**Kick-off: six-axis welding robot arm**

A builder of arc-welding cells for farm-machinery and steel-frame shops needs a floor-standing, six-axis robot arm for welding and light handling. It will take 400 a year. Its customers have fitters, but no robot technicians.

**Work**
- Payload 8 kg; reach 1,389 mm from the first axis to the wrist centre.
- An emergency stop at 3 g puts 240 N on the tool flange.
- At least 110°/s on the first three axes, and 230, 150 and 400°/s on the wrist's three.
- Repeatability ±0.1 mm. The first axis turns at least 150° each way.
- Seams lie inside frames: with the wrist straight, the front 450 mm of the arm must enter a 180 mm round opening.

**Cell**
- At most 210 kg, for the cell builder's hoist.
- The base and its plugs must fit a floor area of 700 by 400 mm, with the plugs at the back.
- The floor plate is closed and has four M16 studs on a 280 mm square. Tools follow ISO 9409-1-40-4-M6.
- The existing cabinet supplies 220 V servo drives. One power plug and one signal plug serve the arm.
- Weld spatter and grinding dust.

**Safety and upkeep**
- The arm holds its pose when power fails, and knows its position after two weeks switched off.
- If the software limits fail, the first three axes must still be stopped at full speed and reach. Whatever wears in such a hit is changed from outside, with hand tools and the arm whole.

**Cost and shop**

Works cost should stay below 7,000 US dollars. We are machine builders with a foundry partner. Our boring head ends at 100 mm, and tooling must pay for itself within the first year's output.

The designer's answer:

**From reach and 3 g to joint torques**

1. **Reach.** The shoulder stands 170 mm ahead of the waist axis. The lower arm is 560 mm long. The forearm runs 640 mm forward, 155 mm above the elbow axis. Stretched out, that gives 170 + 560 + √(640² + 155²) = 1,389 mm. The 155 mm keeps the elbow drive, which lies across the arm, clear of the roll drive in the forearm's axis.

2. **Loads.** I estimate 27 kg for the lower arm, 19 for the elbow, 9 for the forearm and 2 for the wrist. Stretched level, their centres lie 0.28, 0.61, 0.97 and 1.26 m from the shoulder, and the payload at 1.32 m. The shoulder holds 9.81 × 41 = 402 N m, and three times that in the stop. About the waist the inertia is some 53 kg m²; 3 g at 1.49 m needs 53 × 19.7 = 1,044 N m.

| Axis | Holding / 3 g stop, N m | Drive rated / peak, N m | Speed, °/s |
|---|---|---|---|
| Waist | 0 / 1,044 | 395 / 1,190 | 130 |
| Shoulder | 402 / 1,206 | 515 / 1,545 | 130 |
| Elbow | 120 / 360 | 240 / 610 | 130 |
| Roll, wrist bent 90° | 9 / 27 | 33 / 73 | 270 |
| Bend | 9 / 27 | 16 / 37 | 170 |
| Flange | set by tool offset | 7 / 23 | 455 |

Ratings are the lesser of reducer and motor. For the shoulder, 5 N m × 129 × 0.8 = 516 N m.

**Carrying the arm on one side**

3. **Elbow motor at the elbow.** A motor at the shoulder with a push rod would take about 9 kg off the elbow, or 49 N m off the shoulder. It would add rod bearings and limit the fold. The shoulder has that torque to spare, so the 750 W motor sits on the elbow axis.

4. **Single-sided lower arm.** A fork needs a second bearing at each joint, bored in line. A single arm uses the cycloidal reducers' own main bearings. It is cranked outward so that the forearm can pass it, and the forearm stays in the waist axis's plane. Twelve M10 screws on a 110 mm circle hold the shoulder joint: 12 × 40 kN × 0.15 × 55 mm = 4.0 kN m, against 1.5 peak.

5. **Closed section.** An open channel twists easily. A cast roof closes this one, with two 50 mm hand holes for the cable brackets, so stiffness doesn't depend on the sheet cover's screws. I expect about 0.6 mm at the flange for 100 N sideways, still to be tested.

**Turning without winding the cables**

6. **Hollow waist.** A motor on the waist axis would force the harness round the outside. The 1.2 kW motor stands 87 mm aside and drives a hollow reducer through 24 and 92 teeth, 125:1 in all. The harness rises through a 40 mm tube, with 525 mm free to twist over ±170°. The gear mesh has 0.08 mm of play: 0.08 / 69 / 32.54 × 1,492 = 0.05 mm at the flange.

7. **Hollow roll axis.** The wrist harness, 9.4 mm thick where tied, passes a 15 mm tube through the roll reducer, with 400 mm free. No plug passes that tube, so bare crimped contacts go through and are pushed into their housings afterward.

**A wrist that enters a 180 mm opening**

8. **Motors in the forearm.** A flat 100 W motor is 78 mm long. Outside the fork cheek on the bend axis, it would reach 50 + 78 = 128 mm from the centre, past the opening's 90 mm radius. Three motors behind the elbow would need nested shafts. I lay both motors across the forearm and use toothed belts of 558 and 384 mm. With its screw heads, the covered section fits a 151 mm circle.

9. **Bend and flange.** The bend belt turns a 100:1 strain wave reducer. The flange belt turns a cross shaft, a mitre pair and a 50:1 reducer. Bending also turns the mitre pair, which the flange motor must make up. Six M4 screws on a 27 mm circle carry the bend torque: 6 × 3.9 kN × 0.15 × 13.5 mm = 47 N m, against 37.

**Stopping a runaway axis**

10. **Buffers outside.** Polyurethane buffers are met just past the software limits: at ±170.5° on the waist, −86° and 121° on the shoulder, −157° and 82° on the elbow. The waist brings ½ × 53 × 2.27² = 137 J. Over 3° at 186 mm radius, or 9.7 mm, that is 14 kN on average. Polyurethane stiffens as it is squeezed and the motor's rotor and torque add energy, so I size for 40 kN, with 55 kN at the shoulder pads and 20 kN at the elbow dogs. All buffers come off from outside.

**Where iron pays and where it doesn't**

11. **Material.** Base and turntable are cast iron: they load neither shoulder nor elbow, and on estimate the mass limit leaves room for the cheaper metal. The lower arm is ductile iron, because its own crest and rib strike the shoulder and elbow stops. Elbow housing, forearm and wrist are A356, since each kilogram at the wrist costs the shoulder 12 N m.

**Making 400 a year**

- *Large shapes:* sand castings. A pressure die at, say, 40,000 dollars would add 100 dollars to each first-year robot. Walls get draft, and joint faces get milling stock.
- *Reducer seats:* those of 113 to 190 mm exceed our boring head, so they are jig-ground. Shoulder and elbow motor seats are ground in line with them.
- *Gears:* 16MnCr5, hobbed and hardened.
- *Sheet parts:* laser-cut, and some bent. The elbow hatch is also pressed.
- *Small bearing parts:* turned.
- *Bought:* servos with brakes and absolute encoders, reducers, mitre gears, belts, bearings and seals.

**Order of assembly**

1. Join the waist reducer to the turntable, lower both on the base, and screw up from below.
2. Add waist stop, hood and motor, then shoulder reducer, lower arm, shoulder motor and stop.
3. Build the elbow with both its drives on the bench; screw it to the arm and add the dogs.
4. Build the wrist in the forearm's fork and screw the forearm to the roll shaft.
5. Thread the wrist harness, then fit wrist motors and belts. Jack screws tension the belts through slotted plates.
6. Thread the arm harness, close the covers, anchor the arm and calibrate.

For service, grease nipples and drains open from outside, except the roll drive's, which lie under the rear cap. Gauge-pin holes find the zero of the first five axes again. A notch marks the flange's. Whether fitters manage this alone is to be tried.

**Check against the brief**

- Payload, 240 N at the flange: drive torque suffices, as tabled, for a tool centred within 40 mm of the flange. Bearings aren't shown: the waist's see about 1.5 kN m of tilt, to be checked against the maker's limit.
- Reach: met, 1,389 mm.
- Speeds: met by gearing, 130°/s against 110, then 270, 170 and 455 against 230, 150 and 400. The roll and flange motors run above 3,000 rpm but below their 5,000 limit.
- Repeatability: to be tested.
- Waist travel: met, ±170° against ±150°.
- 180 mm opening: met, 151 mm.
- Mass: not shown. I estimate 180 to 190 kg against 210; add up the pieces' masses before release, then weigh the arm.
- Floor area: met, about 600 by 344 mm with plugs at the back, against 700 by 400.
- Floor and tool interfaces: met, with M16 studs on a 280 mm square and four M6 on a 40 mm circle.
- Cabinet: met for 220 V motors, one power and one signal plug. Whether its drives read these encoders is open; ask the buyer.
- Spatter and dust: lip seals, O-rings and covers; to be tested.
- Pose without power: a spring-applied brake on every axis; to be tested.
- Position memory: 2.4 Ah / 0.6 mA = 4,000 h from one cell, against 336 h; to be tested.
- Overrun: open. The waist stop's screws fall short, as below; the other stops' strength is to be worked out, then tested. Changing buffers from outside: met, with hex keys.
- Cost: not costed against 7,000 dollars, nor is the tooling's payback over 400 arms; both need quotes before release. Iron castings, sand moulds and the single-sided arm serve it.

**Weak spots**

- A full 8 kg tool must keep its centre within about 40 mm of the flange, or a 3 g stop exceeds the bend reducer's 37 N m. Ask the buyer where his tools' centres lie; if farther out, the bend reducer must grow.
- The waist stop's four M12 screws grip with 4 × 65 × 0.15 = 39 kN against 40. The bar may slip within its holes, so retighten it after a hit. This stays open: the bar needs dowels into the base to take the shear.
- The floor plate closes the base from below. On an open frame, the battery room would be exposed.
- The base's thick sole may shrink near the gate; section the first casting.

design.py (build123d, millimetres) builds the pieces and their assembly, and ends with product, the parts list, where each made piece names the folder of its shop programs. Its other words: bodies: what moves as one, the first standing still; joins: how the copies of a body hold; joints: a tree, each at 0 in the pose drawn; couples: gears, screws, belts and cables; order: each copy with the way it comes from, and how far; show: about six seconds of the product at work; stands: false if it is held, hung or bolted down; mounted: what a wall, door or bench holds; carries: the load of its use; yearly: how many are made in a year; spec: the ratings, loads, sizes and flows of such a product; drives: what moves each axis; tools: tool points with their payload; harnesses: wires and cables with their ends, holds and runs, cut to length. Part 1 of 4:

FILE: design.py
"""Six-axis handling and welding arm: 8 kg payload, 1389 mm reach."""

import functools
import math
from typing import NamedTuple

from build123d import *


# ================================================================ kinds of sizes
class Screws(NamedTuple):
    """Like screws across one joint face, which lies at `at` along the plane's normal; the heads are on the side `way`."""
    plane: Plane
    at: float
    way: int
    spots: list
    size: int
    length: float
    grip: float
    through: float = 0  # thickness of the tapped wall, where the hole goes through it
    kind: str = "ISO4762"
    passage: float = 0  # depth of a drilled way that goes on under the thread

    @property
    def pitch(self):
        return (FINE_PITCH if self.kind in FINE_KINDS else PITCH)[self.size]

    @property
    def thread(self):
        return self.through or self.length - self.grip + 2 * self.pitch

    @property
    def drilled(self):
        return self.through or self.passage or self.thread + 2 * self.pitch

    def on(self, place):
        """The same screws, seen from a piece that stands at this place."""
        return self._replace(plane=Plane(place.inverse() * self.plane.location))


class Reamed(NamedTuple):
    """A hole for a pin, H7, that opens toward `way` at `at`."""
    plane: Plane
    at: float
    way: int
    spot: tuple
    size: float
    deep: float

    @property
    def mate(self):
        """The like hole in the piece across the joint face."""
        return self._replace(way=-self.way)

    on = Screws.on


class Seat(NamedTuple):
    """A stepped bore that opens toward `way` at `at`; each step is (diameter, floor) and has a lead-in."""
    plane: Plane
    at: float
    way: int
    steps: list
    spot: tuple = (0, 0)


class Flat(NamedTuple):
    """A milled face that looks toward `way`: a circle of diameter `size`, or a rectangle (length, width, corner radius)."""
    plane: Plane
    at: float
    way: int
    size: object
    spots: list = [(0, 0)]
    high: float = 6


class Turned(NamedTuple):
    """A turned piece from z = 0 upward: (diameter, end) of each step outside and inside."""
    outer: list
    inner: list
    cone: tuple = ()  # lead-in for a lip seal at the far end of an outer step: which step, what it takes off the diameter, angle


class Bracket(NamedTuple):
    """A strip that is screwed flat on a pad in the lower arm, and bent up to a ramp for a conduit holder."""
    pad: tuple
    turn: float
    flat: float
    slope: float
    span: tuple
    holder: tuple  # up the ramp, across it, and its turn
    clip: float  # x of the cable clip's screw in the arm


class Teeth(NamedTuple):
    module: float
    count: int
    start: float
    end: float

    @property
    def tip(self):
        return self.module * (self.count + 2)


class Servo(NamedTuple):
    name: str
    side: float
    corner: float
    pilot: float
    circle: float
    screw: int
    flange: float
    collar: float
    shaft: float
    reach: float
    stator: float
    brake: float
    encoder: float
    grams: float


class Cycloid(NamedTuple):
    """A cycloidal reducer, measured from its output face."""
    name: str
    flange: float
    pilot: float
    output: float
    bore: float
    flange_from: float
    flange_to: float
    length: float
    input: Turned
    input_from: float
    face_ring: float
    grams: float


def polar(radius, angle):
    return radius * math.cos(math.radians(angle)), radius * math.sin(math.radians(angle))


def beside_ray(out, angle, inside):
    """How far a line lies from an axis, `out` along it: the line runs `inside` a ray that leaves the axis at this angle."""
    return out * math.tan(math.radians(angle)) - inside / math.cos(math.radians(angle))


def circle_of(count, diameter, first=0, about=(0, 0)):
    return [(about[0] + u, about[1] + v) for u, v in (polar(diameter / 2, first + 360 * k / count) for k in range(count))]


def grid_of(us, vs, about=(0, 0)):
    return [(about[0] + u, about[1] + v) for u in us for v in vs]


def box_of(u0, u1, v0, v1, radius=0):
    return [(u0, v0, radius), (u1, v0, radius), (u1, v1, radius), (u0, v1, radius)]


def centred(size, about=(0, 0), radius=0):
    return box_of(about[0] - size[0] / 2, about[0] + size[0] / 2, about[1] - size[1] / 2, about[1] + size[1] / 2, radius)


def both_sides(half):
    return half + [(-p[0], *p[1:]) for p in half[::-1] if p[0]]


def seated(plane, at, way=1, turn=0, spot=(0, 0)):
    """The place of a round piece whose z runs toward `way` along the plane's normal."""
    return plane.location * Pos(*spot, at) * Rot(0, 0, turn) * Rot(0 if way > 0 else 180, 0, 0)


# ================================================================ standards
PITCH = {3: 0.5, 4: 0.7, 5: 0.8, 6: 1, 8: 1.25, 10: 1.5, 12: 1.75, 16: 2}
TAP_DRILL = {3: 2.5, 4: 3.3, 5: 4.2, 6: 5, 8: 6.8, 10: 8.5, 12: 10.2}
FINE_KINDS, FINE_PITCH = ("DIN906", "gland"), {8: 1, 12: 1.5, 25: 1.5}  # taper plugs, and cable glands to EN 60423
CLEARANCE = {3: 3.4, 4: 4.5, 5: 5.5, 6: 6.6, 8: 9, 10: 11, 12: 13.5, 16: 18}
CAP_HEAD = {3: (5.5, 2.5), 4: (7, 3), 5: (8.5, 4), 6: (10, 5), 8: (13, 6), 10: (16, 8), 12: (18, 10)}  # ISO 4762: head, key
COUNTERBORE = {4: 8, 5: 10, 12: 20}  # DIN 974
HEXAGON = {4: (7, 2.8, 3.2), 6: (10, 4, 5.2), 16: (24, 10, 14.8)}  # ISO 4017 and 4032: flats, head, nut
KEY = {14: (5, 3, 18, 5), 19: (6, 3.5, 28, 6), 22: (6, 3.5, 28, 6)}  # DIN 6885 by shaft: width, depth, length; end thread
LEAD_IN = 0.5
DRILL_POINT = 0.19  # in diameters
SLIP = 0.02  # H7/h6: a pilot is this much under its bore
TIGHT = 0.008  # k6: a bearing's shaft is this much over its bore
FLOAT = 0.01  # H7: a bearing's seat is this much over its outer ring, which can slide in it
SEAL_TIGHT = 0.04
BACKLASH = 0.04  # off the teeth of each gear
LARGE_DOWEL, SMALL_DOWEL, DOWEL_SPARE = (8, 11), (5, 6), 1  # diameter and depth of the hole in each piece; room under each end of the pin
DOWEL_LAND, DOWEL_FLANK = 1.6, 30  # each stands beside a pilot, so its head is a diamond, relieved as in DIN 6321 C
ZERO_PIN, WRIST_ZERO_PIN, ZERO_DEEP = 6, 4, 8  # a gauge pin through two links finds an axis's zero again after service
DRAFT = 1.5
SHEET = 2

# ================================================================ skeleton and pose
SHOULDER_OUT, SHOULDER_UP = 170, 510
ARM_LENGTH, ELBOW_OFFSET, FOREARM_LENGTH, FLANGE_OUT = 560, 155, 640, 103
POSE = {"waist": -87, "shoulder": 0, "elbow": 10, "roll": 0, "bend": 80, "flange": 0}
TRAVEL = {"waist": (-170, 170), "shoulder": (-85, 120), "elbow": (-155, 80), "roll": (-180, 180), "bend": (-135, 135), "flange": (-360, 360)}

BASE = Rot(0, 0, -POSE["waist"])
TABLE = Location()
ARM = Pos(SHOULDER_OUT, 0, SHOULDER_UP)
ELBOW = ARM * Pos(0, 0, ARM_LENGTH) * Rot(0, POSE["elbow"], 0) * Pos(0, 0, ELBOW_OFFSET)  # the forearm's frame too
WRIST = ELBOW * Pos(FOREARM_LENGTH, 0, 0) * Rot(0, POSE["bend"], 0)

# In a link's frame, sizes on TOP run up, on SIDE out to the robot's right, and on END forward.
TOP, SIDE, END = Plane.XY, Plane.XZ, Plane.YZ
J2_AXIS = SIDE.shift_origin((SHOULDER_OUT, 0, SHOULDER_UP))
J3_IN_ARM = SIDE.shift_origin((0, 0, ARM_LENGTH))
J3_AXIS = SIDE.shift_origin((0, 0, -ELBOW_OFFSET))
J5_AXIS = SIDE.shift_origin((FOREARM_LENGTH, 0, 0))

# ================================================================ bought drives
# Ratings and envelopes are those of each size; the reducers' pilots and screw circles are nominal, to be agreed with the supplier, and their teeth are left out
WAIST_SERVO = Servo("AC servo motor 1.2 kW 220 V 4 N m 3000 rpm, 24 V brake, 17-bit absolute encoder, shaft seal", 110, 146, 95, 130, 8, 12, 6, 19, 50, 92, 33, 32, 7200)
SHOULDER_SERVO = Servo("AC servo motor 1.5 kW 220 V 5 N m 3000 rpm, 24 V brake, 17-bit absolute encoder, shaft seal", 130, 166, 110, 145, 8, 12, 6, 22, 50, 92, 33, 34, 9400)
ELBOW_SERVO = Servo("AC servo motor 750 W 220 V 2.4 N m 3000 rpm, 24 V brake, 17-bit absolute encoder, shaft seal", 110, 146, 95, 130, 8, 12, 6, 19, 40, 84, 33, 32, 5000)
ROLL_SERVO = Servo("AC servo motor 200 W 220 V 0.64 N m 3000 rpm (5000 at most), 24 V brake, 17-bit absolute encoder, shaft seal", 60, 80, 50, 70, 4, 7, 5, 14, 30, 52, 27, 18, 1200)
WRIST_SERVO = Servo("flat AC servo motor 100 W 220 V 0.32 N m 3000 rpm (5000 at most), 24 V brake, 17-bit absolute encoder, shaft seal", 60, 80, 50, 70, 4, 6, 4, 8, 25, 36, 24, 18, 800)
SERVO_SHARE = {"stator": 0.58, "rotor": 0.2, "brake": 0.16, "encoder": 0.06}
SOCKET_ASIDE, SOCKET_HIGH, FLAT_SOCKET_HIGH = 18, 12, 0.5
ROUND_PLUGS = {"brake": (26, 23), "encoder": (21, 17)}  # angled plugs: body, coupling thread
PLUG_GRIP, PLUG_RISE, PLUG_REACH = 8, 15, 36
FLAT_SOCKET, FLAT_SOCKET_MOUTH = (13, 17), (8, 14, 6)  # of the small servos, for latching plugs
PILOT_HIGH = 4  # of the large servos
SHAFT_FLAT = 3.5  # from the axis of each 8 mm shaft

WAIST_GEAR = Cycloid("hollow cycloidal reducer of RV-50C size, 32.54:1, 490 N m, with main bearings", 222, 190, 150, 54, 23, 45, 68, Turned([(78, 10), (70, 30), (86, 43), (60 - SLIP, 49)], [(52, 49)]), 40, 100, 14600)
SHOULDER_GEAR = Cycloid("cycloidal reducer of RV-80N size, 129:1, 784 N m, with main bearings", 189, 160, 140, 30, 20, 44, 74, Turned([(24, 28), (40, 78)], [(6.6, 33), (22, 78)]), 20, 42, 9300)
ELBOW_GEAR = Cycloid("cycloidal reducer of RV-25N size, 126:1, 245 N m, with main bearings", 133, 113, 94, 26, 20, 40, 62, Turned([(20, 28), (35, 68)], [(6.6, 33), (19, 68)]), 20, 38, 3800)
CORD, CORD_GROOVE = 2, (2.8, 1.6)  # O-rings: cord; groove width and depth
CASE_RING_UP = 5
SEAL_WASHER = (6.2, 10, 1)  # DIN 7603 A, under each screw that closes a grease room

# ================================================================ overrun stops of waist, shoulder and elbow
# Each stop is bolted on from outside, so that its polyurethane buffer is changed after a hit while the robot stays whole.
STOP_AT = {"waist": (-170.5, 170.5), "shoulder": (-86, 121), "elbow": (-157, 82)}
STOP_ROOT = 1.5  # radius at the foot of the waist stop's tongue and of the striker's nose

# ================================================================ base
BASE_SKIN = [(0, -3), (169, -3), (164.5, 230, 3), (156.5, 230, 3), (154.5, 165, 6), (92, 169, 4), (90, 176, 2), (0, 176)]
BASE_ROOM = [(0, -40), (130, -40), (132, 22, 5), (159.5, 22, 5), (157, 152, 6), (84, 147, 4), (80, 143, 2), (22, 143, 5), (22, 180), (21, 200), (0, 200)]  # the web thickens toward the hub
BOX_SKIN, BOX_TOP, BOX_BACK = box_of(-286, -100, -107, 107, 8), 202, -280
BOX_ROOM, BOX_ROOM_SPAN = [(-98, 9, 6), (98, 9, 6), (95, 194, 6), (-95, 194, 6)], (-266, -100)
BOX_WAY, BOX_WAY_SPAN = box_of(-88, 88, 20, 146, 10), (-180, -100)
BOX_WINDOW = box_of(-83, 83, 26, 180, 10)
DRUM_WALL_D = 320  # the box ends inside the drum's wall
ZERO_BLOCK, ZERO_BLOCK_TOP, WAIST_ZERO_UP = box_of(-242, -209, -21, 21, 4), 249, 241
BASE_ZERO = Reamed(END, ZERO_BLOCK[0][0], -1, (0, WAIST_ZERO_UP), ZERO_PIN, ZERO_BLOCK[1][0] - ZERO_BLOCK[0][0] + 1)
ZERO_FACE = Flat(TOP, ZERO_BLOCK_TOP - 2, 1, 56, [((ZERO_BLOCK[0][0] + ZERO_BLOCK[1][0]) / 2, 0)])
ZERO_PLATE = both_sides([(19, -15, 2), (19, 15, 2), (1.5, 15), (0, 12)])  # its notch marks the waist's zero
ZERO_PLATE_SCREWS = Screws(TOP, ZERO_FACE.at, 1, grid_of([0], (-12, 12), ZERO_FACE.spots[0]), 4, 8, SHEET, kind="ISO7380")
# The waist stop is a bar with a tongue, which has a wedge of 95 Shore A on each side.
# Its screws stand outside the turntable's rim, and it slides out sideways along its channel
WAIST_STOP_SPAN, WAIST_STOP_HALF, WAIST_STOP_UNDER, TONGUE_HALF, TONGUE_TOP = (-206, -168), 100, 182, 6, 232
WAIST_STOP = both_sides([(WAIST_STOP_HALF, WAIST_STOP_UNDER), (WAIST_STOP_HALF, BOX_TOP), (TONGUE_HALF, BOX_TOP, STOP_ROOT), (TONGUE_HALF, TONGUE_TOP)])
WAIST_STOP_CHANNEL = Flat(TOP, WAIST_STOP_UNDER, 1, (WAIST_STOP_SPAN[1] - WAIST_STOP_SPAN[0] + 0.4, 240, 10.5), [(sum(WAIST_STOP_SPAN) / 2, 0)], 24)
WAIST_STOP_SCREWS = Screws(TOP, WAIST_STOP_UNDER, 1, grid_of([0], (-87, -64, 64, 87), WAIST_STOP_CHANNEL.spots[0]), 12, 25, 8)
WAIST_STOP_BED, WAIST_STOP_BED_SPAN = both_sides([(42, 172, 6), (50, 151, 6), (110, 151), (110, 200)]), (-214, -160)
WAIST_PAD, WAIST_PAD_AT = (36, 28), (-186, 218)
AT_WAIST_PAD = [seated(SIDE, way * TONGUE_HALF, way, 180, WAIST_PAD_AT) for way in (1, -1)]
WAIST_PAD_SCREWS = [Screws(Plane(place), 0, 1, grid_of((-10, 10), [0]), 4, 8, 3, 2 * TONGUE_HALF, "ISO7380") for place in AT_WAIST_PAD]
STRIKER_HALF, WAIST_PAD_SLOPE = 6, 180 - STOP_AT["waist"][1]
WAIST_PAD_THICK = beside_ray(-WAIST_PAD_AT[0], WAIST_PAD_SLOPE, STRIKER_HALF) - TONGUE_HALF
ANCHOR_SQUARE, FOOT_HIGH = 280, 24
FOOT = [(140, -58), (226, -24, 24), (226, 24, 24), (140, 58)]
ANCHORS = Screws(TOP, 0, 1, grid_of(*[(-ANCHOR_SQUARE / 2, ANCHOR_SQUARE / 2)] * 2), 16, 70, FOOT_HIGH)
ANCHOR_WASHER, ANCHOR_STUD = (17, 30, 3), Turned([(ANCHORS.size, ANCHORS.length)], [(0, ANCHORS.length)])  # what stands above the foundation
SOLE_DOWELS = [Reamed(TOP, 0, -1, spot, 12, 12) for spot in circle_of(2, 296, 90)]
BASE_SOLE = Flat(TOP, 0, -1, 700)  # bears all round on the foundation plate, which closes the base from below
BASE_BACK = Flat(END, BOX_BACK, -1, 600, high=10)
FOOT_FACES = Flat(TOP, FOOT_HIGH, 1, 32, ANCHORS.spots)
WAIST_LEVEL = 169  # output face of the waist reducer
BASE_PAD = Flat(TOP, WAIST_LEVEL + 4, 1, 190)
BASE_UNDER = Flat(TOP, 146, -1, 170)
TUBE_SEAT = 58
BASE_SEAT = Seat(TOP, BASE_PAD.at, 1, [(WAIST_GEAR.output, WAIST_LEVEL), (TUBE_SEAT, WAIST_LEVEL - 8)])
STAY_RECESS = Flat(TOP, 9, -1, (46, 36, 8.5), [(-135, 0)], 14)
WAIST_OUTPUT_SCREWS = Screws(TOP, WAIST_LEVEL, -1, circle_of(9, 124, 20), 10, 40, WAIST_LEVEL - BASE_UNDER.at)
WAIST_DOWEL = Reamed(TOP, WAIST_LEVEL, 1, polar(62, 120), *LARGE_DOWEL)
# Grease goes in at the deck, down through the reducer, and out through a rib to the front of the drum
GREASE_WAY, GREASE_WAY_D, GREASE_WAY_UP = (42, 0), 8, 45
WAIST_DRAIN = Screws(END, 166.2, 1, [(0, 156)], 12, 10, 0, kind="DIN906", passage=132)
DRAIN_RIB, DRAIN_RIB_SPAN = box_of(-13, 13, 144, 170, 5), (70, 165)
WAIST_TUBE, TUBE_RING_UP = Turned([(TUBE_SEAT - SLIP, 7.8), (48, 138)], [(40, 138)], (1, 3.5, 20)), 4  # lead-in to DIN 3760

PANEL, PANEL_THICK = box_of(-100, 100, 6, 198, 6), 4
GASKET, GASKET_SQUEEZE = 1, 0.2
PANEL_BACK = BOX_BACK - GASKET + GASKET_SQUEEZE
PANEL_FRONT = PANEL_BACK - PANEL_THICK
PANEL_SCREWS = Screws(END, BOX_BACK, -1, grid_of((-92, 92), (16, 102, 188)), 5, 12, BOX_BACK - PANEL_FRONT)
POWER_INLET, INLET_CUT, INLET_FLANGE = (-50, 108), (35, 82), (45, 113)  # size 16B bulkhead housing
INLET_BODY, HOOD_BODY = (43, 93, 28), (43, 93, 76)
SIGNAL_INLET, SIGNAL_CUT, SIGNAL_FLANGE = (42, 146), 41, 54  # M40 panel socket
INLET_SCREWS = Screws(END, PANEL_FRONT, -1, grid_of((-16, 16), (-51.5, 51.5), POWER_INLET) + grid_of((-21, 21), (-21, 21), SIGNAL_INLET), 4, 8, 4, PANEL_THICK)
INLET_INSIDE = 10  # the inserts stand this far behind the plate's outer face
EARTH_WASHER, EARTH_LUG = (4.3, 8, 1), 1  # toothed washer, as squeezed, and ring lug
EARTH_SCREW = Screws(END, PANEL_BACK, 1, [(-12, 165)], 4, 6, EARTH_WASHER[2] + EARTH_LUG, PANEL_THICK)
BASE_EARTH_ANGLE = 160  # its wire leaves between two of the reducer's screws
BASE_EARTH = EARTH_SCREW._replace(plane=TOP, at=BASE_UNDER.at, way=-1, spots=[polar(44, BASE_EARTH_ANGLE)], through=0)
BOARD, BOARD_THICK, BOARD_AT, BOARD_HOLES, BOARD_HOLE_D = (90, 74), 1.6, (32, 70), grid_of((-40, 40), (-32, 32)), 3.2
CELL_ROWS, CELL_PLUS, CELL_PEGS, CELL_PEG_D = (21, 1), -26, [(2.75, 6), (49.23, -6)], 2.64  # AA holders, Keystone 2460
SPACER_HIGH = 8
SPACERS = Screws(END, PANEL_BACK, 1, [(BOARD_AT[0] + u, BOARD_AT[1] + v) for u, v in BOARD_HOLES], 3, 4, 0, PANEL_THICK)
BOARD_SCREWS = Screws(END, PANEL_BACK + SPACER_HIGH, 1, SPACERS.spots, 3, 6, BOARD_THICK)

# Cable stays are angles of strip, with two holes in the foot and two slots for a tie in the leg
STAY_WIDE, STAY_THICK, STAY_BEND, STAY_HOLES = 24, 4, 4, (-6, 6)
TIE_SLOT, TIE_DOWN = (4, 6), 7
STAY_FOOT, STAY_HOLES_OUT = 30, 24
SHORT_STAY, ROLL_STAY = 75, 110  # legs
ROLL_STAY_OFF, NECK_STAY_OFF, BASE_STAY_OFF = 7, 10, 118  # from the axis to the leg's back
BASE_STAY_SCREWS = Screws(TOP, STAY_RECESS.at, -1, grid_of([-BASE_STAY_OFF - STAY_HOLES_OUT], STAY_HOLES), 4, 10, STAY_THICK)
# Glands and clips are drawn closed on their bundles
GLAND_THREAD, GLAND_FLATS, GLAND_HIGH, GLAND_BORE, GLAND_SEAL = (25, 8), 30, 26, 19, 10  # size and length; the last is the length of the rubber insert
WAIST_BUNDLE, ARM_BUNDLE, ELBOW_LEADS = 15.5, 11.7, {"motor": (4.5, 4.3), "encoder": (-4.5, 5.1)}  # each lead: its place in the gland, its size
P_CLIP_D, P_CLIP_WIDE, P_CLIP_TAB, P_CLIP_ASIDE, P_CLIP_UP = 16.5, 9, 1.2, 14, 8.5

# ================================================================ turntable
TABLE_UNDER, DECK = 235, 300
TABLE_RIM = [(0, 211), (119, 211, 3), (120, TABLE_UNDER), (186, TABLE_UNDER, 3), (186, 252, 7), (168, 260), (0, 260)]
# Skirt and leaning neck: height, back, front, right, left, fullness
TABLE_ROWS = [(245, -175, 175, -175, 175, 2), (275, -173, 173, -173, 173, 2), (305, -171, 174, -171, 170, 2), (335, -165, 184, -166, 156, 2.05),
              (365, -150, 203, -152, 124, 2.2), (395, -130, 226, -130, 84, 2.45), (425, -110, 248, -108, 48, 2.8), (455, -90, 262, -90, 22, 3.2), (485, -70, 266, -78, 8, 3.4)]
NECK_WALL, NECK_ROOM = 10, [(57, 270), (260, 270), (260, 381), (170, 381), (120, 392, 60), (72, 426, 5)]
NECK_ROOM_SPAN = (-160, 97)
MOTOR_WELL = [(-200, 294), (48, 297, 14), (68, 500), (-200, 500)]
LEDGE = [(20, 312), (132, 327, 150), (240, 392), (240, 500), (20, 500)]
RIB_IN, RIB_OUT, RIB_TOP, RIB_STEP = 90, 108, 448, 442
RIGHT_RIB = [(-130, 280), (-126, 351, 10), (-22, 420, 8), (-21, RIB_TOP, 4), (8, RIB_TOP, 4), (13, RIB_STEP, 4), (100, RIB_STEP), (100, 280)]
LEFT_RIB, LEFT_RIB_SPAN = [(-70, 280), (-67, 350, 10), (20, 414, 8), (22, RIB_TOP, 4), (60, RIB_TOP, 4), (62, 280)], (-138, -151)
EYE_LEVEL, EYE_BOSS_D, EYE_BOSS_FROM, EYE_ROOTS = 446, 30, 420, [(-10, -98, 370), (42, 145, 370)]
EYE_RING, EYE_COLLAR = (25, 45), 25  # DIN 580 M10: bore and outside
EYES = Screws(TOP, EYE_LEVEL, 1, [(-26, -58), (42, 128)], 10, 17, 0)  # the right one clears the lower arm however its ring comes to stand
EYE_WEB = [(-38, -62), (-19, -94), (5, -94), (-14, -53)]
EYE_FACES = Flat(TOP, EYE_LEVEL, 1, 36, EYES.spots)
SHOULDER_FACE, SHOULDER_LEVEL, SHOULDER_MOTOR_LEVEL = 52, 60, -44
SHOULDER_SKIN = [(0, 170), (109, 170), (114, -5.3, 14), (90, -31, 20), (84, -90), (0, -90)]
MOTOR_RELIEF = [(0, SHOULDER_MOTOR_LEVEL - 3), (89.5, SHOULDER_MOTOR_LEVEL - 3), (92, -120), (0, -120)]
HUB_RELIEF = [(0, SHOULDER_FACE), (116, SHOULDER_FACE), (120, 190), (0, 190)]
LIP_RELIEF = box_of(SHOULDER_OUT, 300, 401, RIB_TOP)
SHOULDER_ROOM = [(0, 83), (133, 83, 3), (134, SHOULDER_FACE), (92, SHOULDER_FACE), (92, 19), (77, 19), (77, -19), (22, -19), (22, -75), (0, -75)]  # with a track for the lower arm's crest
TRACK_WALL = [(0, 40), (144, 40, 8), (144, 100), (0, 100)]
# The last step of each reducer seat is a datum bore, on which the motor seat is centred from the other side.
SHOULDER_SEAT = Seat(J2_AXIS, SHOULDER_FACE, 1, [(191, SHOULDER_LEVEL - SHOULDER_GEAR.flange_to), (SHOULDER_GEAR.pilot, -22), (49, -30)])
SHOULDER_MOTOR_FACE = Flat(J2_AXIS, SHOULDER_MOTOR_LEVEL, -1, 180, high=20)
SHOULDER_SEAL, ELBOW_SEAL, WAIST_SEAL, ROLL_SEAL = (40, 55, 8), (35, 47, 7), (48, 62, 7), (75, 100, 10)  # DIN 3760 lip seals
SHOULDER_MOTOR_SEAT = Seat(J2_AXIS, SHOULDER_MOTOR_LEVEL, -1, [(SHOULDER_SERVO.pilot, -39), (SHOULDER_SEAL[1], -28)])
SHOULDER_CASE_SCREWS = Screws(J2_AXIS, SHOULDER_SEAT.steps[0][1], 1, circle_of(16, 174), 8, 40, 24)
SHOULDER_MOTOR_SCREWS = Screws(J2_AXIS, SHOULDER_MOTOR_LEVEL, -1, circle_of(4, SHOULDER_SERVO.circle, 45), 8, 25, SHOULDER_SERVO.flange)
SHOULDER_DRAIN = Screws(J2_AXIS, SHOULDER_MOTOR_LEVEL, -1, [(0, 74)], 6, 8, SEAL_WASHER[2], 22, "ISO4017")
# The shoulder stop is a block whose foot is keyed into a pocket under the reducer. It has a pad of 55 Shore D on each end, whose face is radial
SHOULDER_STOP_R, SHOULDER_STOP_ANGLE, SHOULDER_PAD_SPREAD = 114, 259, 28
STOP_PLANE = Plane(seated(J2_AXIS, 0, 1, SHOULDER_STOP_ANGLE - 90))
SHOULDER_PAD, SHOULDER_PAD_THICK, STOP_FOOT, STOP_LEVELS = (28, 25), 28, (72, 28, 11), (31, SHOULDER_FACE, 79)  # levels: under the foot, under the head, top
STOP_HEAD = both_sides([(beside_ray(r, SHOULDER_PAD_SPREAD, SHOULDER_PAD_THICK), r, 1) for r in (SHOULDER_STOP_R - STOP_FOOT[1] / 2, SHOULDER_STOP_R + STOP_FOOT[1] / 2)])
STOP_WINDOW = Flat(STOP_PLANE, SHOULDER_FACE - 1, 1, (120, 36, 10.5), [(-19, 115)], 60)
STOP_POCKET = Flat(STOP_PLANE, STOP_LEVELS[0], 1, (STOP_FOOT[0] + 0.1, STOP_FOOT[1] + 0.1, 10.5), [(0, SHOULDER_STOP_R)], STOP_WINDOW.at - STOP_LEVELS[0])
STOP_BOSS, STOP_BOSS_SPAN = box_of(-90, 52, 90, 146, 12), (2, 110)
SHOULDER_STOP_SCREWS = Screws(STOP_PLANE, STOP_POCKET.at, 1, grid_of((-10, 10), [SHOULDER_STOP_R]), 10, 65, STOP_LEVELS[2] - STOP_LEVELS[0])
AT_SHOULDER_PAD = [STOP_PLANE.location * Rot(0, 0, -way * SHOULDER_PAD_SPREAD) * seated(END, -way * SHOULDER_PAD_THICK, way, 0, (SHOULDER_STOP_R, sum(STOP_LEVELS[1:]) / 2)) for way in (1, -1)]
SHOULDER_PAD_SCREWS = [Screws(Plane(place), 0, 1, [(0, 0)], 5, 10, 4, kind="ISO7380") for place in AT_SHOULDER_PAD]
SHOULDER_ZERO = Reamed(J2_AXIS, SHOULDER_FACE, 1, polar(104, 137), ZERO_PIN, ZERO_DEEP)

WAIST_ROOM = [(0, 190), (92, 190), (92, 230), (89, 230), (88, 280, 6), (58, 280, 3), (56, 274, 2), (25.5, 274), (25.5, 320), (0, 320)]
SKIRT_ROOM = [(120.5, 190), (165, 190), (163, 284, 8), (102, 284, 8), (104, 243, 8), (120.5, 237)]
PINION_BOSS_D, PINION_BOSS_FROM, CAVITY_ROOF_D = 64, 232, 200
WAIST_FACE = Flat(TOP, WAIST_LEVEL + WAIST_GEAR.flange_to, -1, 250)
WAIST_SEAT = Seat(TOP, WAIST_FACE.at, -1, [(WAIST_GEAR.pilot, 233)])
CENTRE_TEETH, PINION_TEETH = Teeth(1.5, 92, 0, 14), Teeth(1.5, 24, 27, 45)
WAIST_MOTOR_ANGLE = 140
WAIST_MOTOR_AT = polar(CENTRE_TEETH.module * (CENTRE_TEETH.count + PINION_TEETH.count) / 2, WAIST_MOTOR_ANGLE)
WAIST_LINE = TOP.rotated((0, 0, WAIST_MOTOR_ANGLE))
DECK_PAD, HOOD_PAD_D, PORT_PAD_D = box_of(20, 145, -58, 58, 14), 72, 20
DECK_FACES = [Flat(WAIST_LINE, DECK, 1, (130, 122, 16), [(83, 0)]), Flat(TOP, DECK, 1, HOOD_PAD_D + 4)]
WAIST_MOTOR_SEAT = Seat(TOP, DECK, 1, [(WAIST_SERVO.pilot, DECK - PILOT_HIGH - CORD_GROOVE[1]), (44, 238)], WAIST_MOTOR_AT)
WAIST_SEAL_SEAT = Seat(TOP, DECK, 1, [(WAIST_SEAL[1], DECK - 13)])
WAIST_CASE_SCREWS = Screws(WAIST_LINE, WAIST_FACE.at, -1, circle_of(8, 208, 22.5), 8, 35, 22)
WAIST_MOTOR_SCREWS = Screws(TOP, DECK, 1, circle_of(4, WAIST_SERVO.circle, WAIST_MOTOR_ANGLE + 45, WAIST_MOTOR_AT), 8, 22, WAIST_SERVO.flange)
# A hood closes the waist's cable way: its spigot is sealed in the bore over the lip seal, and the harness leaves by a gland in its top
WAIST_HOOD_SKIN = [(0, -8), (32.5, -8), (33, -2), (35, -2), (34.5, 10), (29.5, 10, 2), (27.6, 102, 6), (0, 102)]
WAIST_HOOD_ROOM = [(0, -30), (24.6, -30), (22.4, 90, 6), (0, 90)]
HOOD_EAR, HOOD_EAR_ANGLES, HOOD_FLAT = box_of(20, 48, -8, 8, 7), (-75, 75), box_of(31, 50, -20, 20)  # the flat clears the waist motor
HOOD_SPIGOT, HOOD_RING_DOWN, HOOD_COLLAR_D, HOOD_TOP = (WAIST_SEAL[1] - 0.1, 5.7), 2.8, 64, 100
HOOD_MOUTH = Seat(TOP, -HOOD_SPIGOT[1], -1, [(52, 3)])
HOOD_SCREWS = Screws(TOP, DECK, 1, [polar(40, angle) for angle in HOOD_EAR_ANGLES], 5, 16, 8)
WAIST_GLAND = Screws(TOP, DECK + HOOD_TOP, 1, [(0, 0)], *GLAND_THREAD, 0, HOOD_TOP - WAIST_HOOD_ROOM[-1][1], "gland")
CENTRE_BEARING, CENTRE_BEARING_FROM = (60, 78, 10), 274  # 6812; the centre gear's other bearing is in the reducer
CENTRE_BEARING_SEAT = Seat(TOP, CENTRE_BEARING_FROM, -1, [(CENTRE_BEARING[1] + FLOAT, CENTRE_BEARING_FROM + CENTRE_BEARING[2] + 0.5)])
WAIST_NIPPLE = Screws(WAIST_LINE, DECK, 1, [polar(74, 68)], 6, 6, 0, passage=DECK - CENTRE_BEARING_FROM + 1)
WAIST_VENT = WAIST_NIPPLE._replace(spots=[polar(74, -68)], length=8, grip=SEAL_WASHER[2], kind="ISO4017")
PORT_FACES = [Flat(s.plane, DECK, 1, PORT_PAD_D + 4, s.spots) for s in (WAIST_NIPPLE, WAIST_VENT, HOOD_SCREWS)]
CENTRE_GEAR_LEVEL = WAIST_LEVEL + WAIST_GEAR.input_from + WAIST_GEAR.input.outer[-2][1]
CENTRE_HUB = CENTRE_BEARING_FROM - CENTRE_GEAR_LEVEL
CENTRE_GEAR = Turned([(CENTRE_TEETH.tip, CENTRE_TEETH.end), (64, CENTRE_HUB), (CENTRE_BEARING[0] + TIGHT, CENTRE_HUB + CENTRE_BEARING[2])], [(60, 7), (52, CENTRE_HUB + CENTRE_BEARING[2])])
CENTRE_GEAR_SCREWS = Screws(WAIST_LINE, CENTRE_GEAR_LEVEL, 1, circle_of(6, 74), 5, 22, CENTRE_TEETH.end)
WAIST_PINION = Turned([(31, PINION_TEETH.start), (PINION_TEETH.tip, PINION_TEETH.end)], [(WAIST_SERVO.shaft, PINION_TEETH.end)])
END_WASHER = {6: (24, 2), 5: (20, 1.5)}  # by screw: outside, thickness

# The striker lies keyed in a pocket under the rim; its nose meets the stop on the base
STRIKER_WIDE, STRIKER_OUT, STRIKER_TIP, STRIKER_UNDER, STRIKER_TOP = 70, 206, 205, 233, 247
STRIKER = [(128, -STRIKER_WIDE / 2, 12), (182, -STRIKER_WIDE / 2, 2), (STRIKER_OUT, -STRIKER_HALF - 6, 2), (STRIKER_OUT, STRIKER_HALF + 6, 2), (182, STRIKER_WIDE / 2, 2), (128, STRIKER_WIDE / 2, 12)]
STRIKER_NOSE = centred((WAIST_PAD[0], 2 * STRIKER_HALF), (-WAIST_PAD_AT[0], 0), 2)
STRIKER_PAD, STRIKER_PAD_TOP = box_of(90, 180, -48, 48), 276
STRIKER_POCKET = Flat(TOP, STRIKER_TOP, -1, (76, STRIKER_WIDE + 0.1, 10.5), [(165, 0)], STRIKER_TOP - TABLE_UNDER + 1)
STRIKER_SCREWS = Screws(TOP, STRIKER_TOP, -1, grid_of([143], (-22, 0, 22)), 10, 30, STRIKER_TOP - STRIKER_UNDER)
TABLE_ZERO = BASE_ZERO._replace(at=-TABLE_RIM[3][0], deep=ZERO_DEEP)

BOX_FLOOR, LID_LEVEL = 113, 166
CABLE_BOX = [(-75, 278, 5), (-29, 272, 20), (39, 281, 5), (82, 331, 5), (13, 384, 5), (-77, 328, 5)]
CABLE_BOX_ROOM = [(-58, 300, 5), (42, 300, 5), (62, 322, 4), (62, 335, 4), (100, 338), (40, 400), (22, 370, 4), (2, 370, 4), (-69, 324, 5), (-69, 308, 4)]
GROMMET = Turned([(29, 3), (26, 9), (32, 12)], [(14, 12)])  # lines the hole from the motor well into the cable box
GROMMET_FACE = Flat(SIDE, RIB_IN + GROMMET.outer[1][1] - GROMMET.outer[0][1], 1, 36, [(-41, 319)], 18)
LID_FACE = Flat(SIDE, LID_LEVEL, 1, (190, 130, 10.5), [(3, 336)], 14)
LID_SCREWS = Screws(SIDE, LID_LEVEL, 1, [(-66, 287), (35, 289), (72, 330), (12, 377)], 4, 10, SHEET)
CONDUIT_BORE, CONDUIT_D = 26, 35
HOLDER, HOLDER_AXIS, HOLDER_HOLES = (24, 41, 46), 26, (-6, 6)  # conduit holder: long, wide, high
BOX_HOLDER_AT, BOX_HOLDER_TILT = (27, 352), -4
BOX_HOLDER_FACE = Flat(SIDE, BOX_FLOOR - 2, 1, 50, [BOX_HOLDER_AT], 60)
BOX_HOLDER_SCREWS = Screws(SIDE, BOX_HOLDER_FACE.at, 1, circle_of(2, 2 * HOLDER_HOLES[1], BOX_HOLDER_TILT, BOX_HOLDER_AT), 4, 10, 4, kind="ISO7380")
BOX_CLIP_FACE, BOX_CLIP_BOSS_D, BOX_CLIP_TILT = Flat(SIDE, 122, 1, 22, [(-7, 328)]), 14, 30
BOX_CLIP_SCREW = Screws(SIDE, BOX_CLIP_FACE.at, 1, BOX_CLIP_FACE.spots, 4, 12, P_CLIP_TAB)

# ================================================================ lower arm
ARM_FACE = 172
# Seen from the side: radius of the shoulder end, half the width of the straight middle, radius of the elbow end
ARM_OUTLINE, ARM_POCKET, ARM_STRAIGHT = (76, 52.5, 64), (67, 43.5, 56), (160, 420)
# Seen from the front: (y, z, radius). The arm is cranked outward, so that the forearm can pass it.
ARM_BACK = [(-60, -90), (-60, 84, 60), (-86, 172, 90), (-86, 640), (20, 640), (20, -90)]
ARM_FRONT = [(-84, -90), (-175.5, 102, 12), (-175.5, 428, 12), (-112, 640), (-240, 640), (-240, -90)]
ARM_FLOOR = [(-81, -90), (-81, 110, 40), (-98, 172, 80), (-98, 640), (20, 640), (20, -90)]
ARM_CROWNS, ARM_EDGES = (-14, 3), (10, 3)  # back and rim: fall at 100 from the middle, radius of the edges
SHOULDER_HUB = [(0, 52.5), (97, 52.5), (97, 70, 4), (80, 78, 14), (72, 88), (0, 88)]
ELBOW_HUB = [(0, 77.5), (76, 77.5), (76, 92, 4), (67, 100, 14), (60, 114), (0, 114)]
SHOULDER_WALL = [(68, 72), (75, 72), (75, 106, 3), (68, 106, 3)]
ELBOW_WALL = [(0, 90), (62, 90), (62, 138, 3), (54, 138, 3), (53, 117, 3), (0, 117)]
ELBOW_LEVEL = 92
HUB_FACES = [Flat(SIDE, SHOULDER_FACE + 3, -1, 260), Flat(J3_IN_ARM, 80, -1, 160)]
HUB_SEATS = [Seat(SIDE, HUB_FACES[0].at, -1, [(SHOULDER_GEAR.output, SHOULDER_LEVEL)]), Seat(J3_IN_ARM, HUB_FACES[1].at, -1, [(ELBOW_GEAR.output, ELBOW_LEVEL)])]
HUB_FLOORS = [Flat(SIDE, 78, 1, 130), Flat(J3_IN_ARM, 114, 1, 96)]
SHOULDER_OUTPUT_SCREWS = Screws(SIDE, SHOULDER_LEVEL, 1, circle_of(12, 110, 15), 10, 35, HUB_FLOORS[0].at - SHOULDER_LEVEL)
ELBOW_OUTPUT_SCREWS = Screws(J3_IN_ARM, ELBOW_LEVEL, 1, circle_of(12, 74, 15), 8, 35, HUB_FLOORS[1].at - ELBOW_LEVEL)
HUB_NIPPLES = [Screws(s.plane, s.at + s.grip, 1, [(0, 0)], 6, 6, 0, s.grip) for s in (SHOULDER_OUTPUT_SCREWS, ELBOW_OUTPUT_SCREWS)]
ARM_COVER_FACE = Flat(SIDE, ARM_FACE, 1, (160, 400, 31.5), [(0, 270)])
ARM_COVER_SCREWS = Screws(SIDE, ARM_FACE, 1, grid_of((-43, 43), (134, 260, 386)), 5, 12, SHEET)
ARM_BOSS_D = 13
ARM_COVER = [(0, 184, 18), (35, 98, 2), (57, 98, 3), (51.5, 160), (51.5, 432, 3), (33, 432, 2), (0, 338, 19)]  # one half
BRACKETS = {"Lower": Bracket((0, 238), -90, 59, 28, (-32, 12), (26, -17, 202), 0), "Upper": Bracket((0, 312), 90, 65, 48, (-22, 22), (18, 0, 0), 10)}
BRACKET_THICK, BRACKET_TAIL, BRACKET_RAMP, BRACKET_PAD_D = 4, 22, 44, 45
BRACKET_FACES = Flat(SIDE, 101, 1, 48, [b.pad for b in BRACKETS.values()])
# Under the cover a cast roof closes the channel to a box, which takes the twist. It has a notch at each end and a hand hole over each bracket
ARM_ROOF, ARM_ROOF_UNDER, HAND_HOLE_D = both_sides([(27, 184, 26), (36, 108, 3), (80, 108), (80, 424), (36, 424, 3), (27, 358, 26)]), 164, 50
AT_BRACKET = {end: seated(SIDE, BRACKET_FACES.at, 1, b.turn, b.pad) for end, b in BRACKETS.items()}
ON_RAMP = {end: Pos(b.flat, 0, 0) * Rot(0, -b.slope, 0) * seated(TOP, BRACKET_THICK, 1, b.holder[2], b.holder[:2]) for end, b in BRACKETS.items()}
BRACKET_SCREWS = {end: Screws(SIDE, BRACKET_FACES.at, 1, grid_of([0], (-15, 15), b.pad), 4, 10, BRACKET_THICK, kind="ISO7380") for end, b in BRACKETS.items()}
RAMP_SCREWS = {end: BOX_HOLDER_SCREWS._replace(plane=Plane(place), at=0, spots=grid_of(HOLDER_HOLES, [0]), length=8, through=BRACKET_THICK) for end, place in ON_RAMP.items()}
ARM_CLIP_SCREWS = {end: BOX_CLIP_SCREW._replace(at=BRACKET_FACES.at, spots=[(b.clip, b.pad[1])], grip=BRACKET_THICK + P_CLIP_TAB) for end, b in BRACKETS.items()}
ARM_EARTH = EARTH_SCREW._replace(plane=SIDE, at=BRACKET_FACES.at, spots=grid_of([18], [0], BRACKETS["Lower"].pad), through=0)
ZERO_LUG, ZERO_LUG_SPAN = box_of(-95, -81, 604, 625, 3), (30, 70)
ELBOW_ZERO_AT = (58, 54)
ARM_ZEROS = [SHOULDER_ZERO._replace(plane=SIDE, at=HUB_FACES[0].at, way=-1, deep=26), Reamed(J3_IN_ARM, HUB_FACES[1].at, -1, ELBOW_ZERO_AT, ZERO_PIN, 17)]
HUB_DOWELS = [Reamed(SIDE, SHOULDER_LEVEL, -1, (0, 42), *LARGE_DOWEL), Reamed(J3_IN_ARM, ELBOW_LEVEL, -1, (0, 28), *LARGE_DOWEL)]
# The ends of a crest on the shoulder hub meet the turntable's pads, and those of a rib across the arm's back meet the elbow's two dogs
CREST_TIP, CREST_RIDGE, CREST_LEVEL = 128, (0, 108, 60), 82
CREST_END = [(70, 0, 0), (CREST_TIP, 0, 2), (CREST_TIP, 7, 12)]  # radius, degrees behind the striking face, rounding
CREST_BACK, CREST_FRONT = ([(*polar(r, SHOULDER_STOP_ANGLE + angle + way * (SHOULDER_PAD_SPREAD + behind)), edge) for r, behind, edge in CREST_END] for way, angle in zip((-1, 1), STOP_AT["shoulder"]))
CREST = [*CREST_FRONT, CREST_RIDGE, *CREST_BACK[::-1]]
STOP_RIB, STOP_RIB_HALF = box_of(-108, -80, 448, 483, 4), 56

# ================================================================ elbow housing
BARREL_BACK, BARREL_FRONT, BARREL_DROP, BARREL_WALL = -92, 205, -10, 6
BARREL_ROWS = [(BARREL_BACK - 3, BARREL_DROP, 74.5), (24, BARREL_DROP, 75), (BARREL_FRONT + 3, 0, 71)]  # x, height of the middle, radius
CAP_AXIS = END.shift_origin((0, 0, BARREL_DROP))
ELBOW_FACE, ELBOW_MOTOR_LEVEL = 77, -2
ELBOW_SKIN = [(0, ELBOW_FACE), (88.5, ELBOW_FACE, 6), (90, 38, 10), (77, 12, 15), (77, -1), (0, -1)]
ELBOW_MOTOR_PAD = box_of(-56, 56, -56, 56, 13)
ELBOW_ROOM = [(0, 105), (64, 105), (64, 55), (53.5, 55), (53.5, 26), (18.5, 26), (18.5, -30), (0, -30)]
GUSSET_ROWS = [(-168, -62, 62, -64, 0.5, 14), (-30, -78, 184, -50, 0.5, 24)]  # height, back, front, right, left, corner
GUSSET_ROOM = [(-116, 78, 102, -51, -7, 9), (-46, 44, 160, -44, -7, 16)]
ELBOW_SEAT = Seat(J3_AXIS, ELBOW_FACE, 1, [(135, ELBOW_LEVEL - ELBOW_GEAR.flange_to), (ELBOW_GEAR.pilot, 23), (42, 11)])
ELBOW_MOTOR_FACE = Flat(J3_AXIS, ELBOW_MOTOR_LEVEL, -1, (118, 116, 10.5))
ELBOW_MOTOR_SEAT = Seat(J3_AXIS, ELBOW_MOTOR_LEVEL, -1, [(ELBOW_SERVO.pilot, 3), (ELBOW_SEAL[1], 13)])
ELBOW_CASE_SCREWS = Screws(J3_AXIS, ELBOW_SEAT.steps[0][1], 1, circle_of(16, 123), 5, 30, 20)

ELBOW_MOTOR_SCREWS = Screws(J3_AXIS, ELBOW_MOTOR_LEVEL, -1, circle_of(4, ELBOW_SERVO.circle, 45), 8, 25, ELBOW_SERVO.flange)
ELBOW_DRAIN = Screws(END, BARREL_BACK, -1, [(-27, -ELBOW_OFFSET)], 6, 8, SEAL_WASHER[2], kind="ISO4017")
DRAIN_BOSS, DRAIN_BOSS_OUT, DRAIN_DEEP = box_of(-95, -60, -10, 10, 3), 37, 38
# Each stop dog is a bush with a wide foot, bolted into a recess; its buffer is a sleeve of 90 Shore A, stretched on under the screw's washer.
DOG_R, DOG_FLOOR, DOG_FOOT, DOG_D, DOG_WASHER = 121, 66, (38, 12), 20.5, (13, 24, 2.5)
BUFFER_BORE, BUFFER_D, BUFFER_LONG = 20, 38, 25
DOG_LONG, DOG_LEAD = DOG_FOOT[1] + BUFFER_LONG, math.degrees(math.asin((BUFFER_D / 2 + STOP_RIB_HALF) / DOG_R))
STOP_DOG = Turned([(DOG_FOOT[0] - 0.15, DOG_FOOT[1]), (DOG_D, DOG_LONG)], [(13, DOG_LONG)])
DOGS = [polar(DOG_R, angle - 90 + way * DOG_LEAD) for way, angle in zip((-1, 1), STOP_AT["elbow"])]
DOG_FACES = Flat(J3_AXIS, 76, 1, 45, DOGS, 28)
DOG_SEATS = [Seat(J3_AXIS, DOG_FACES.at, 1, [(DOG_FOOT[0], DOG_FLOOR)], spot) for spot in DOGS]
DOG_BOSS, INNER_DOG_BOSS = [(0, 30), (29, 30, 4), (27, 78, 2), (0, 78)], [(0, 45), (12, 45, 4), (25, 60, 6), (26, 80), (0, 80)]  # the rear one clears the roll drive
DOG_SCREWS = [Screws(J3_AXIS, DOG_FLOOR, 1, [spot], 12, 60, DOG_LONG + DOG_WASHER[2], through) for spot, through in zip(DOGS, (DOG_FLOOR - INNER_DOG_BOSS[0][1], 0))]
ELBOW_ZERO = Reamed(J3_AXIS, ELBOW_FACE, 1, ELBOW_ZERO_AT, ZERO_PIN, ZERO_DEEP)
ROLL_ZERO = Reamed(END, BARREL_FRONT, 1, polar(58, 45), ZERO_PIN, ZERO_DEEP)
ENTRY_AT, ENTRY_LEVEL = (85, -30), 100
ENTRY_BOX, ENTRY_ROOM = box_of(47, 130, -65, 5, 10), box_of(64, 106, -54, -6, 12)
ENTRY_RAMP, ENTRY_RAMP_SPAN = [(70, -88), (70, -50), (30, -50), (52, -70, 10), (60, -88)], (-20, -4)  # inside, toward the motor
GUARD_ROWS = [(0, 120, 168, -58, 58, 8), (116, 123, 136, -54, 54, 5)]  # out, back, front, bottom, top, corner
ENTRY_FACE = Flat(SIDE, ENTRY_LEVEL, 1, (90, 100, 10.5), [(75, ENTRY_AT[1])])
FITTING_FLANGE, FITTING_BALL_D, FITTING_GRIP, FITTING_TILT = (66, 60, 4), 46, 14, 15
FITTING_TAIL = (24, 22)  # the clamp for the wires: diameter, and its end behind the ball's centre
ENTRY_SCREWS = Screws(SIDE, ENTRY_LEVEL, 1, grid_of((-27, 27), (-24, 24), ENTRY_AT), 4, 10, FITTING_FLANGE[2])
HATCH_AT, HATCH, HATCH_SLOT = (44, 22), (112, 26), (72, 12)
HATCH_DOME, HATCH_DOME_STRAIGHT = (13, 4), 52  # outer radius, rise
HATCH_FACE = Flat(SIDE, 74, 1, (130, 33, 10.5), [HATCH_AT])
HATCH_SCREWS = Screws(SIDE, HATCH_FACE.at, 1, grid_of((-47, 47), [0], HATCH_AT), 5, 8, SHEET)
FEEDER_PADS, FEEDER_PAD, FEEDER_LEVEL = (-16, 124), both_sides([(16, -24, 8), (17, 0, 60), (16, 24, 8)]), 77
FEEDER_FACES = Flat(TOP, FEEDER_LEVEL, 1, 64, [(x, 0) for x in FEEDER_PADS])
FEEDER_HOLES = Screws(TOP, FEEDER_LEVEL, 1, grid_of(FEEDER_PADS, (-12, 12)), 6, 7, 0)
GLAND_AT, GLAND_BOSS_D, GLAND_BOSS = (-58, BARREL_DROP), 40, [(0, -67), (21, -67), (20, -77), (0, -77)]
GLAND_FACE = Flat(SIDE, -75, -1, 46, [GLAND_AT])
ELBOW_GLAND = Screws(SIDE, GLAND_FACE.at, -1, [GLAND_AT], *GLAND_THREAD, 0, 10, "gland")
BARREL_FACES = [Flat(END, BARREL_BACK, -1, 400), Flat(END, BARREL_FRONT, 1, 160)]
ROLL_BEARING, ROLL_BEARING_FROM = (70, 100, 16), 176  # 61914; the reducer locates the shaft, and this bearing floats
ROLL_BEARING_SEAT = Seat(END, BARREL_FRONT, 1, [(ROLL_BEARING[1] + FLOAT, ROLL_BEARING_FROM - 1)])
FRONT_WALL = [(46, 240), (46, 166, 3), (80, 150), (80, 240)]
CAP_SCREWS = Screws(CAP_AXIS, BARREL_BACK, -1, circle_of(4, 138), 4, 16, 8)
CAP_BOSS_D, CAP_BOSS_END = 10.5, -72
CAP_SKIN = [(0, -2), (74.5, -2), (73.5, 12, 30), (55, 68, 10), (0, 68)]
CAP_ROOM = [(0, -3), (65, -3), (62, 8, 20), (61, 34, 20), (51, 64, 7), (0, 64)]  # its mouth flares over the wrist harness
CAP_POCKETS = Flat(TOP, CAP_SCREWS.grip, 1, 12, circle_of(4, 142), 60)

# Roll drive: motor, spur pair and strain wave unit on one gear case
ROLL_WHEEL_TEETH, ROLL_PINION_TEETH = Teeth(1, 50, 0, 12), Teeth(1, 32, 12, 26)
ROLL_MOTOR_AT = (0, -ROLL_WHEEL_TEETH.module * (ROLL_WHEEL_TEETH.count + ROLL_PINION_TEETH.count) / 2)
CASE_D, CASE_LONG, CASE_EAR_THICK = 92, 42, 10
CASE_FLANGE = both_sides([(31, -72, 10), (31, -55, 9), (48.5, -49, 6), (48.5, 16, 20), (52.5, 24, 6), (52.5, 33, 6), (20, 47, 20)])
CASE_PILOT = (CASE_D - SLIP) / 2
CASE_BODY = both_sides([CASE_FLANGE[0], (31, (31 * math.sqrt(3) - 2 * CASE_PILOT), 10), (CASE_PILOT, -CASE_PILOT * math.tan(math.pi / 12), CASE_PILOT), (CASE_PILOT,) * 3])
CASE_SCREWS = Screws(END, CASE_EAR_THICK, -1, grid_of((-46, 46), [29]) + grid_of((-42, 42), [-44]), 5, 20, CASE_EAR_THICK, 12)
BULKHEAD_SPAN, BULKHEAD_HOLE, BULKHEAD_PAD_D = (CASE_EAR_THICK + 1.5, CASE_EAR_THICK + CASE_SCREWS.through), CASE_D - 5, 13
BULKHEAD_GAPS = [both_sides([(34, -95), (34, -37), (45, -20), (45, -10)]), box_of(-85, 0, -32, 16, 4)]
BULKHEAD_FACES = Flat(END, CASE_EAR_THICK, -1, 20, grid_of((-44.5, 44.5), [27.5]) + CASE_SCREWS.spots[2:], 2.5)
BULKHEAD_SEAT = Seat(END, CASE_EAR_THICK, -1, [(CASE_D, BULKHEAD_SPAN[1] + 1)])
TUBE_SEAL, CASE_WALL, SMALL_PILOT_HIGH = (19, 27, 6), 12, ROLL_SERVO.collar - 2
CASE_MOTOR_SEAT = Seat(END, 0, -1, [(ROLL_SERVO.pilot, SMALL_PILOT_HIGH + CORD_GROOVE[1]), (38, 39)], ROLL_MOTOR_AT)
CASE_WHEEL_SEAT = Seat(END, CASE_LONG, 1, [(60, CASE_WALL), (TUBE_SEAL[1], CASE_WALL - TUBE_SEAL[2]), (21, -1)])
ROLL_NIPPLE = Screws(END, 0, -1, [(22, 8)], 6, 6, 0, CASE_WALL)
ROLL_DRAIN = Screws(END, 0, -1, [(-22, 8)], 6, 8, SEAL_WASHER[2], CASE_WALL, "ISO4017")
ROLL_MOTOR_SCREWS = Screws(END, 0, -1, circle_of(4, ROLL_SERVO.circle, 45, ROLL_MOTOR_AT), 4, 14, ROLL_SERVO.flange)
ROLL_STAY_SCREWS = Screws(END, 0, -1, grid_of(STAY_HOLES, [ROLL_STAY_OFF + STAY_HOLES_OUT]), 4, 10, STAY_THICK)
TIE_POST, TIE_POST_HIGH = Screws(END, 0, -1, [(-44, -4)], 4, 6, 0), 20
ROLL_UNIT = "hollow strain wave reducer size 20, 50:1, 33 N m, with crossed roller bearing"
ROLL_CASE = Turned([(60 - SLIP, 3), (90, 23), (76, 33)], [(30.1, 9), (66.1, 26), (56.1, 33)])
ROLL_OUTPUT = Turned([(66, 16.9), (56, 24.95), (70, 35.95), (34 - SLIP, 37.95)], [(30.1, 32), (21, 37.95)])
ROLL_INPUT = Turned([(30 - SLIP, 52)], [(21, 52)])
ROLL_CASE_FROM, ROLL_INPUT_FROM, ROLL_LEVEL = CASE_LONG - 3, 28, 84
ROLL_CASE_SCREWS = Screws(END, CASE_LONG, 1, circle_of(8, 84, -90)[1:], 3, 30, 20)
ROLL_WHEEL = Turned([(ROLL_WHEEL_TEETH.tip, ROLL_WHEEL_TEETH.end)], [(20, 10), (30, ROLL_WHEEL_TEETH.end)])
ROLL_WHEEL_SCREWS = Screws(END, ROLL_INPUT_FROM, -1, circle_of(4, 25.5), 3, 16, ROLL_WHEEL.inner[0][1])
ROLL_PINION = Turned([(24, ROLL_PINION_TEETH.start), (ROLL_PINION_TEETH.tip, ROLL_PINION_TEETH.end)], [(ROLL_SERVO.shaft, ROLL_PINION_TEETH.end)])
NECK_PILOT, NECK_PLAY = 132, 0.12  # a milled seat; no gear is centred by it
ROLL_SHAFT = Turned([(68, 90), (ROLL_BEARING[0] + TIGHT, 108), (ROLL_SEAL[0], 123), (NECK_PILOT - NECK_PLAY, 133)], [(34, 4), (20, 10), (58, 133)])
ROLL_SHAFT_SCREWS = Screws(END, ROLL_LEVEL, 1, circle_of(6, 46), 5, 16, ROLL_SHAFT.inner[1][1])
ROLL_DOWEL = Reamed(END, ROLL_LEVEL, -1, polar(26, 30), *SMALL_DOWEL)
ROLL_TUBE = Turned([(33.8, 1.9), (TUBE_SEAL[0], 86)], [(15, 86)], (1, 2.4, 20))  # the O-ring holds its collar in the shaft's recess; lead-in to DIN 3760
# O-rings in the faces of the strain wave units: bore, level in that piece, and the way the face looks
ROLL_CASE_RING, ROLL_OUTPUT_RING = (66, ROLL_CASE.outer[0][1], -1), (24, ROLL_OUTPUT.outer[-1][1], 1)

# ================================================================ forearm
NECK_LEVEL = ROLL_LEVEL + ROLL_SHAFT.outer[-1][1]
NECK_SKIN = [(0, 206), (72, 206), (72, 229, 4), (46, 248, 14), (45, 285, 60), (47, 325), (0, 325)]
NECK_BORE = [(0, 170), (46, 170), (46, 224, 5), (39, 240, 10), (39, 335), (0, 335)]
NECK_FACE = Flat(END, BARREL_FRONT + 3, -1, 160)
NECK_SEAT = Seat(END, NECK_FACE.at, -1, [(NECK_PILOT, NECK_LEVEL)])
NECK_SCREWS = Screws(END, NECK_LEVEL, 1, circle_of(4, 116, -13) + circle_of(4, 116, 13), 6, 20, 12, 10)
NECK_DOWEL = Reamed(END, NECK_LEVEL, -1, polar(58, 225), *SMALL_DOWEL)
NECK_ZERO, SHAFT_ZERO = ROLL_ZERO._replace(at=NECK_LEVEL, way=-1, deep=27), ROLL_ZERO._replace(at=NECK_LEVEL, deep=NECK_SCREWS.through + 2)
SCALLOPS, SCALLOP_D, SCALLOP_LONG = circle_of(4, 176), 80, 20
NECK_STAY_SCREWS = Screws(END, NECK_LEVEL, 1, grid_of(STAY_HOLES, [-NECK_STAY_OFF - STAY_HOLES_OUT]), 4, 10, STAY_THICK)
COVER_BACK, FOREARM_R, FOREARM_HALF, FORK_HALF, FORK_BACK = 333, 49, 50, 38, 541
FOREARM_ROOM = [(296, -43.5, 43), (533, -43.5, 6), (533, 43.5, 6), (296, 43.5, 43)]
# A web closes each side where no motor goes in, and a cross rib ties the two together
WEB_IN, CROSS_RIB = 44, box_of(437, 444, 3, 60, 3)
WINDOWS = {1: [FOREARM_ROOM[0], *[(454, *corner[1:]) for corner in FOREARM_ROOM[1:3]], FOREARM_ROOM[3]], -1: box_of(CROSS_RIB[1][0], *FOREARM_ROOM[1][:2], *FOREARM_ROOM[2][1:])}
CHEEK_ZERO = Reamed(J5_AXIS, FOREARM_HALF, 1, (0, -44.5), WRIST_ZERO_PIN, FOREARM_HALF - FORK_HALF + 2)  # under the cover's rim; the pin goes in with the bend at 90 degrees
FOREARM_FACES = [Flat(SIDE, way * FOREARM_HALF, way, (440, 130, 10.5), [(490, 0)]) for way in (1, -1)]
COVER_SPOTS = grid_of((440, 562), (-44.5, 44.5)) + [(COVER_BACK - 44.5, 0), (FOREARM_LENGTH + 44.5, 0)]
COVER_SCREWS = [Screws(SIDE, way * FOREARM_HALF, way, COVER_SPOTS, 4, 10, 4) for way in (1, -1)]
COVER_BOSS = (12, 38.5)  # width, and how near the middle it comes
COVER_ROWS = [(-2, FOREARM_R), (4, FOREARM_R - 0.2), (18, 30)]  # height over the joint face, radius
COVER_ROOM_ROWS, COVER_BLEND = [(-3, 41.3), (4.5, 41), (14.8, 27.5)], 6
COVER_LUG = [(0, -4), (7, -4), (7.4, 16), (0, 16)]
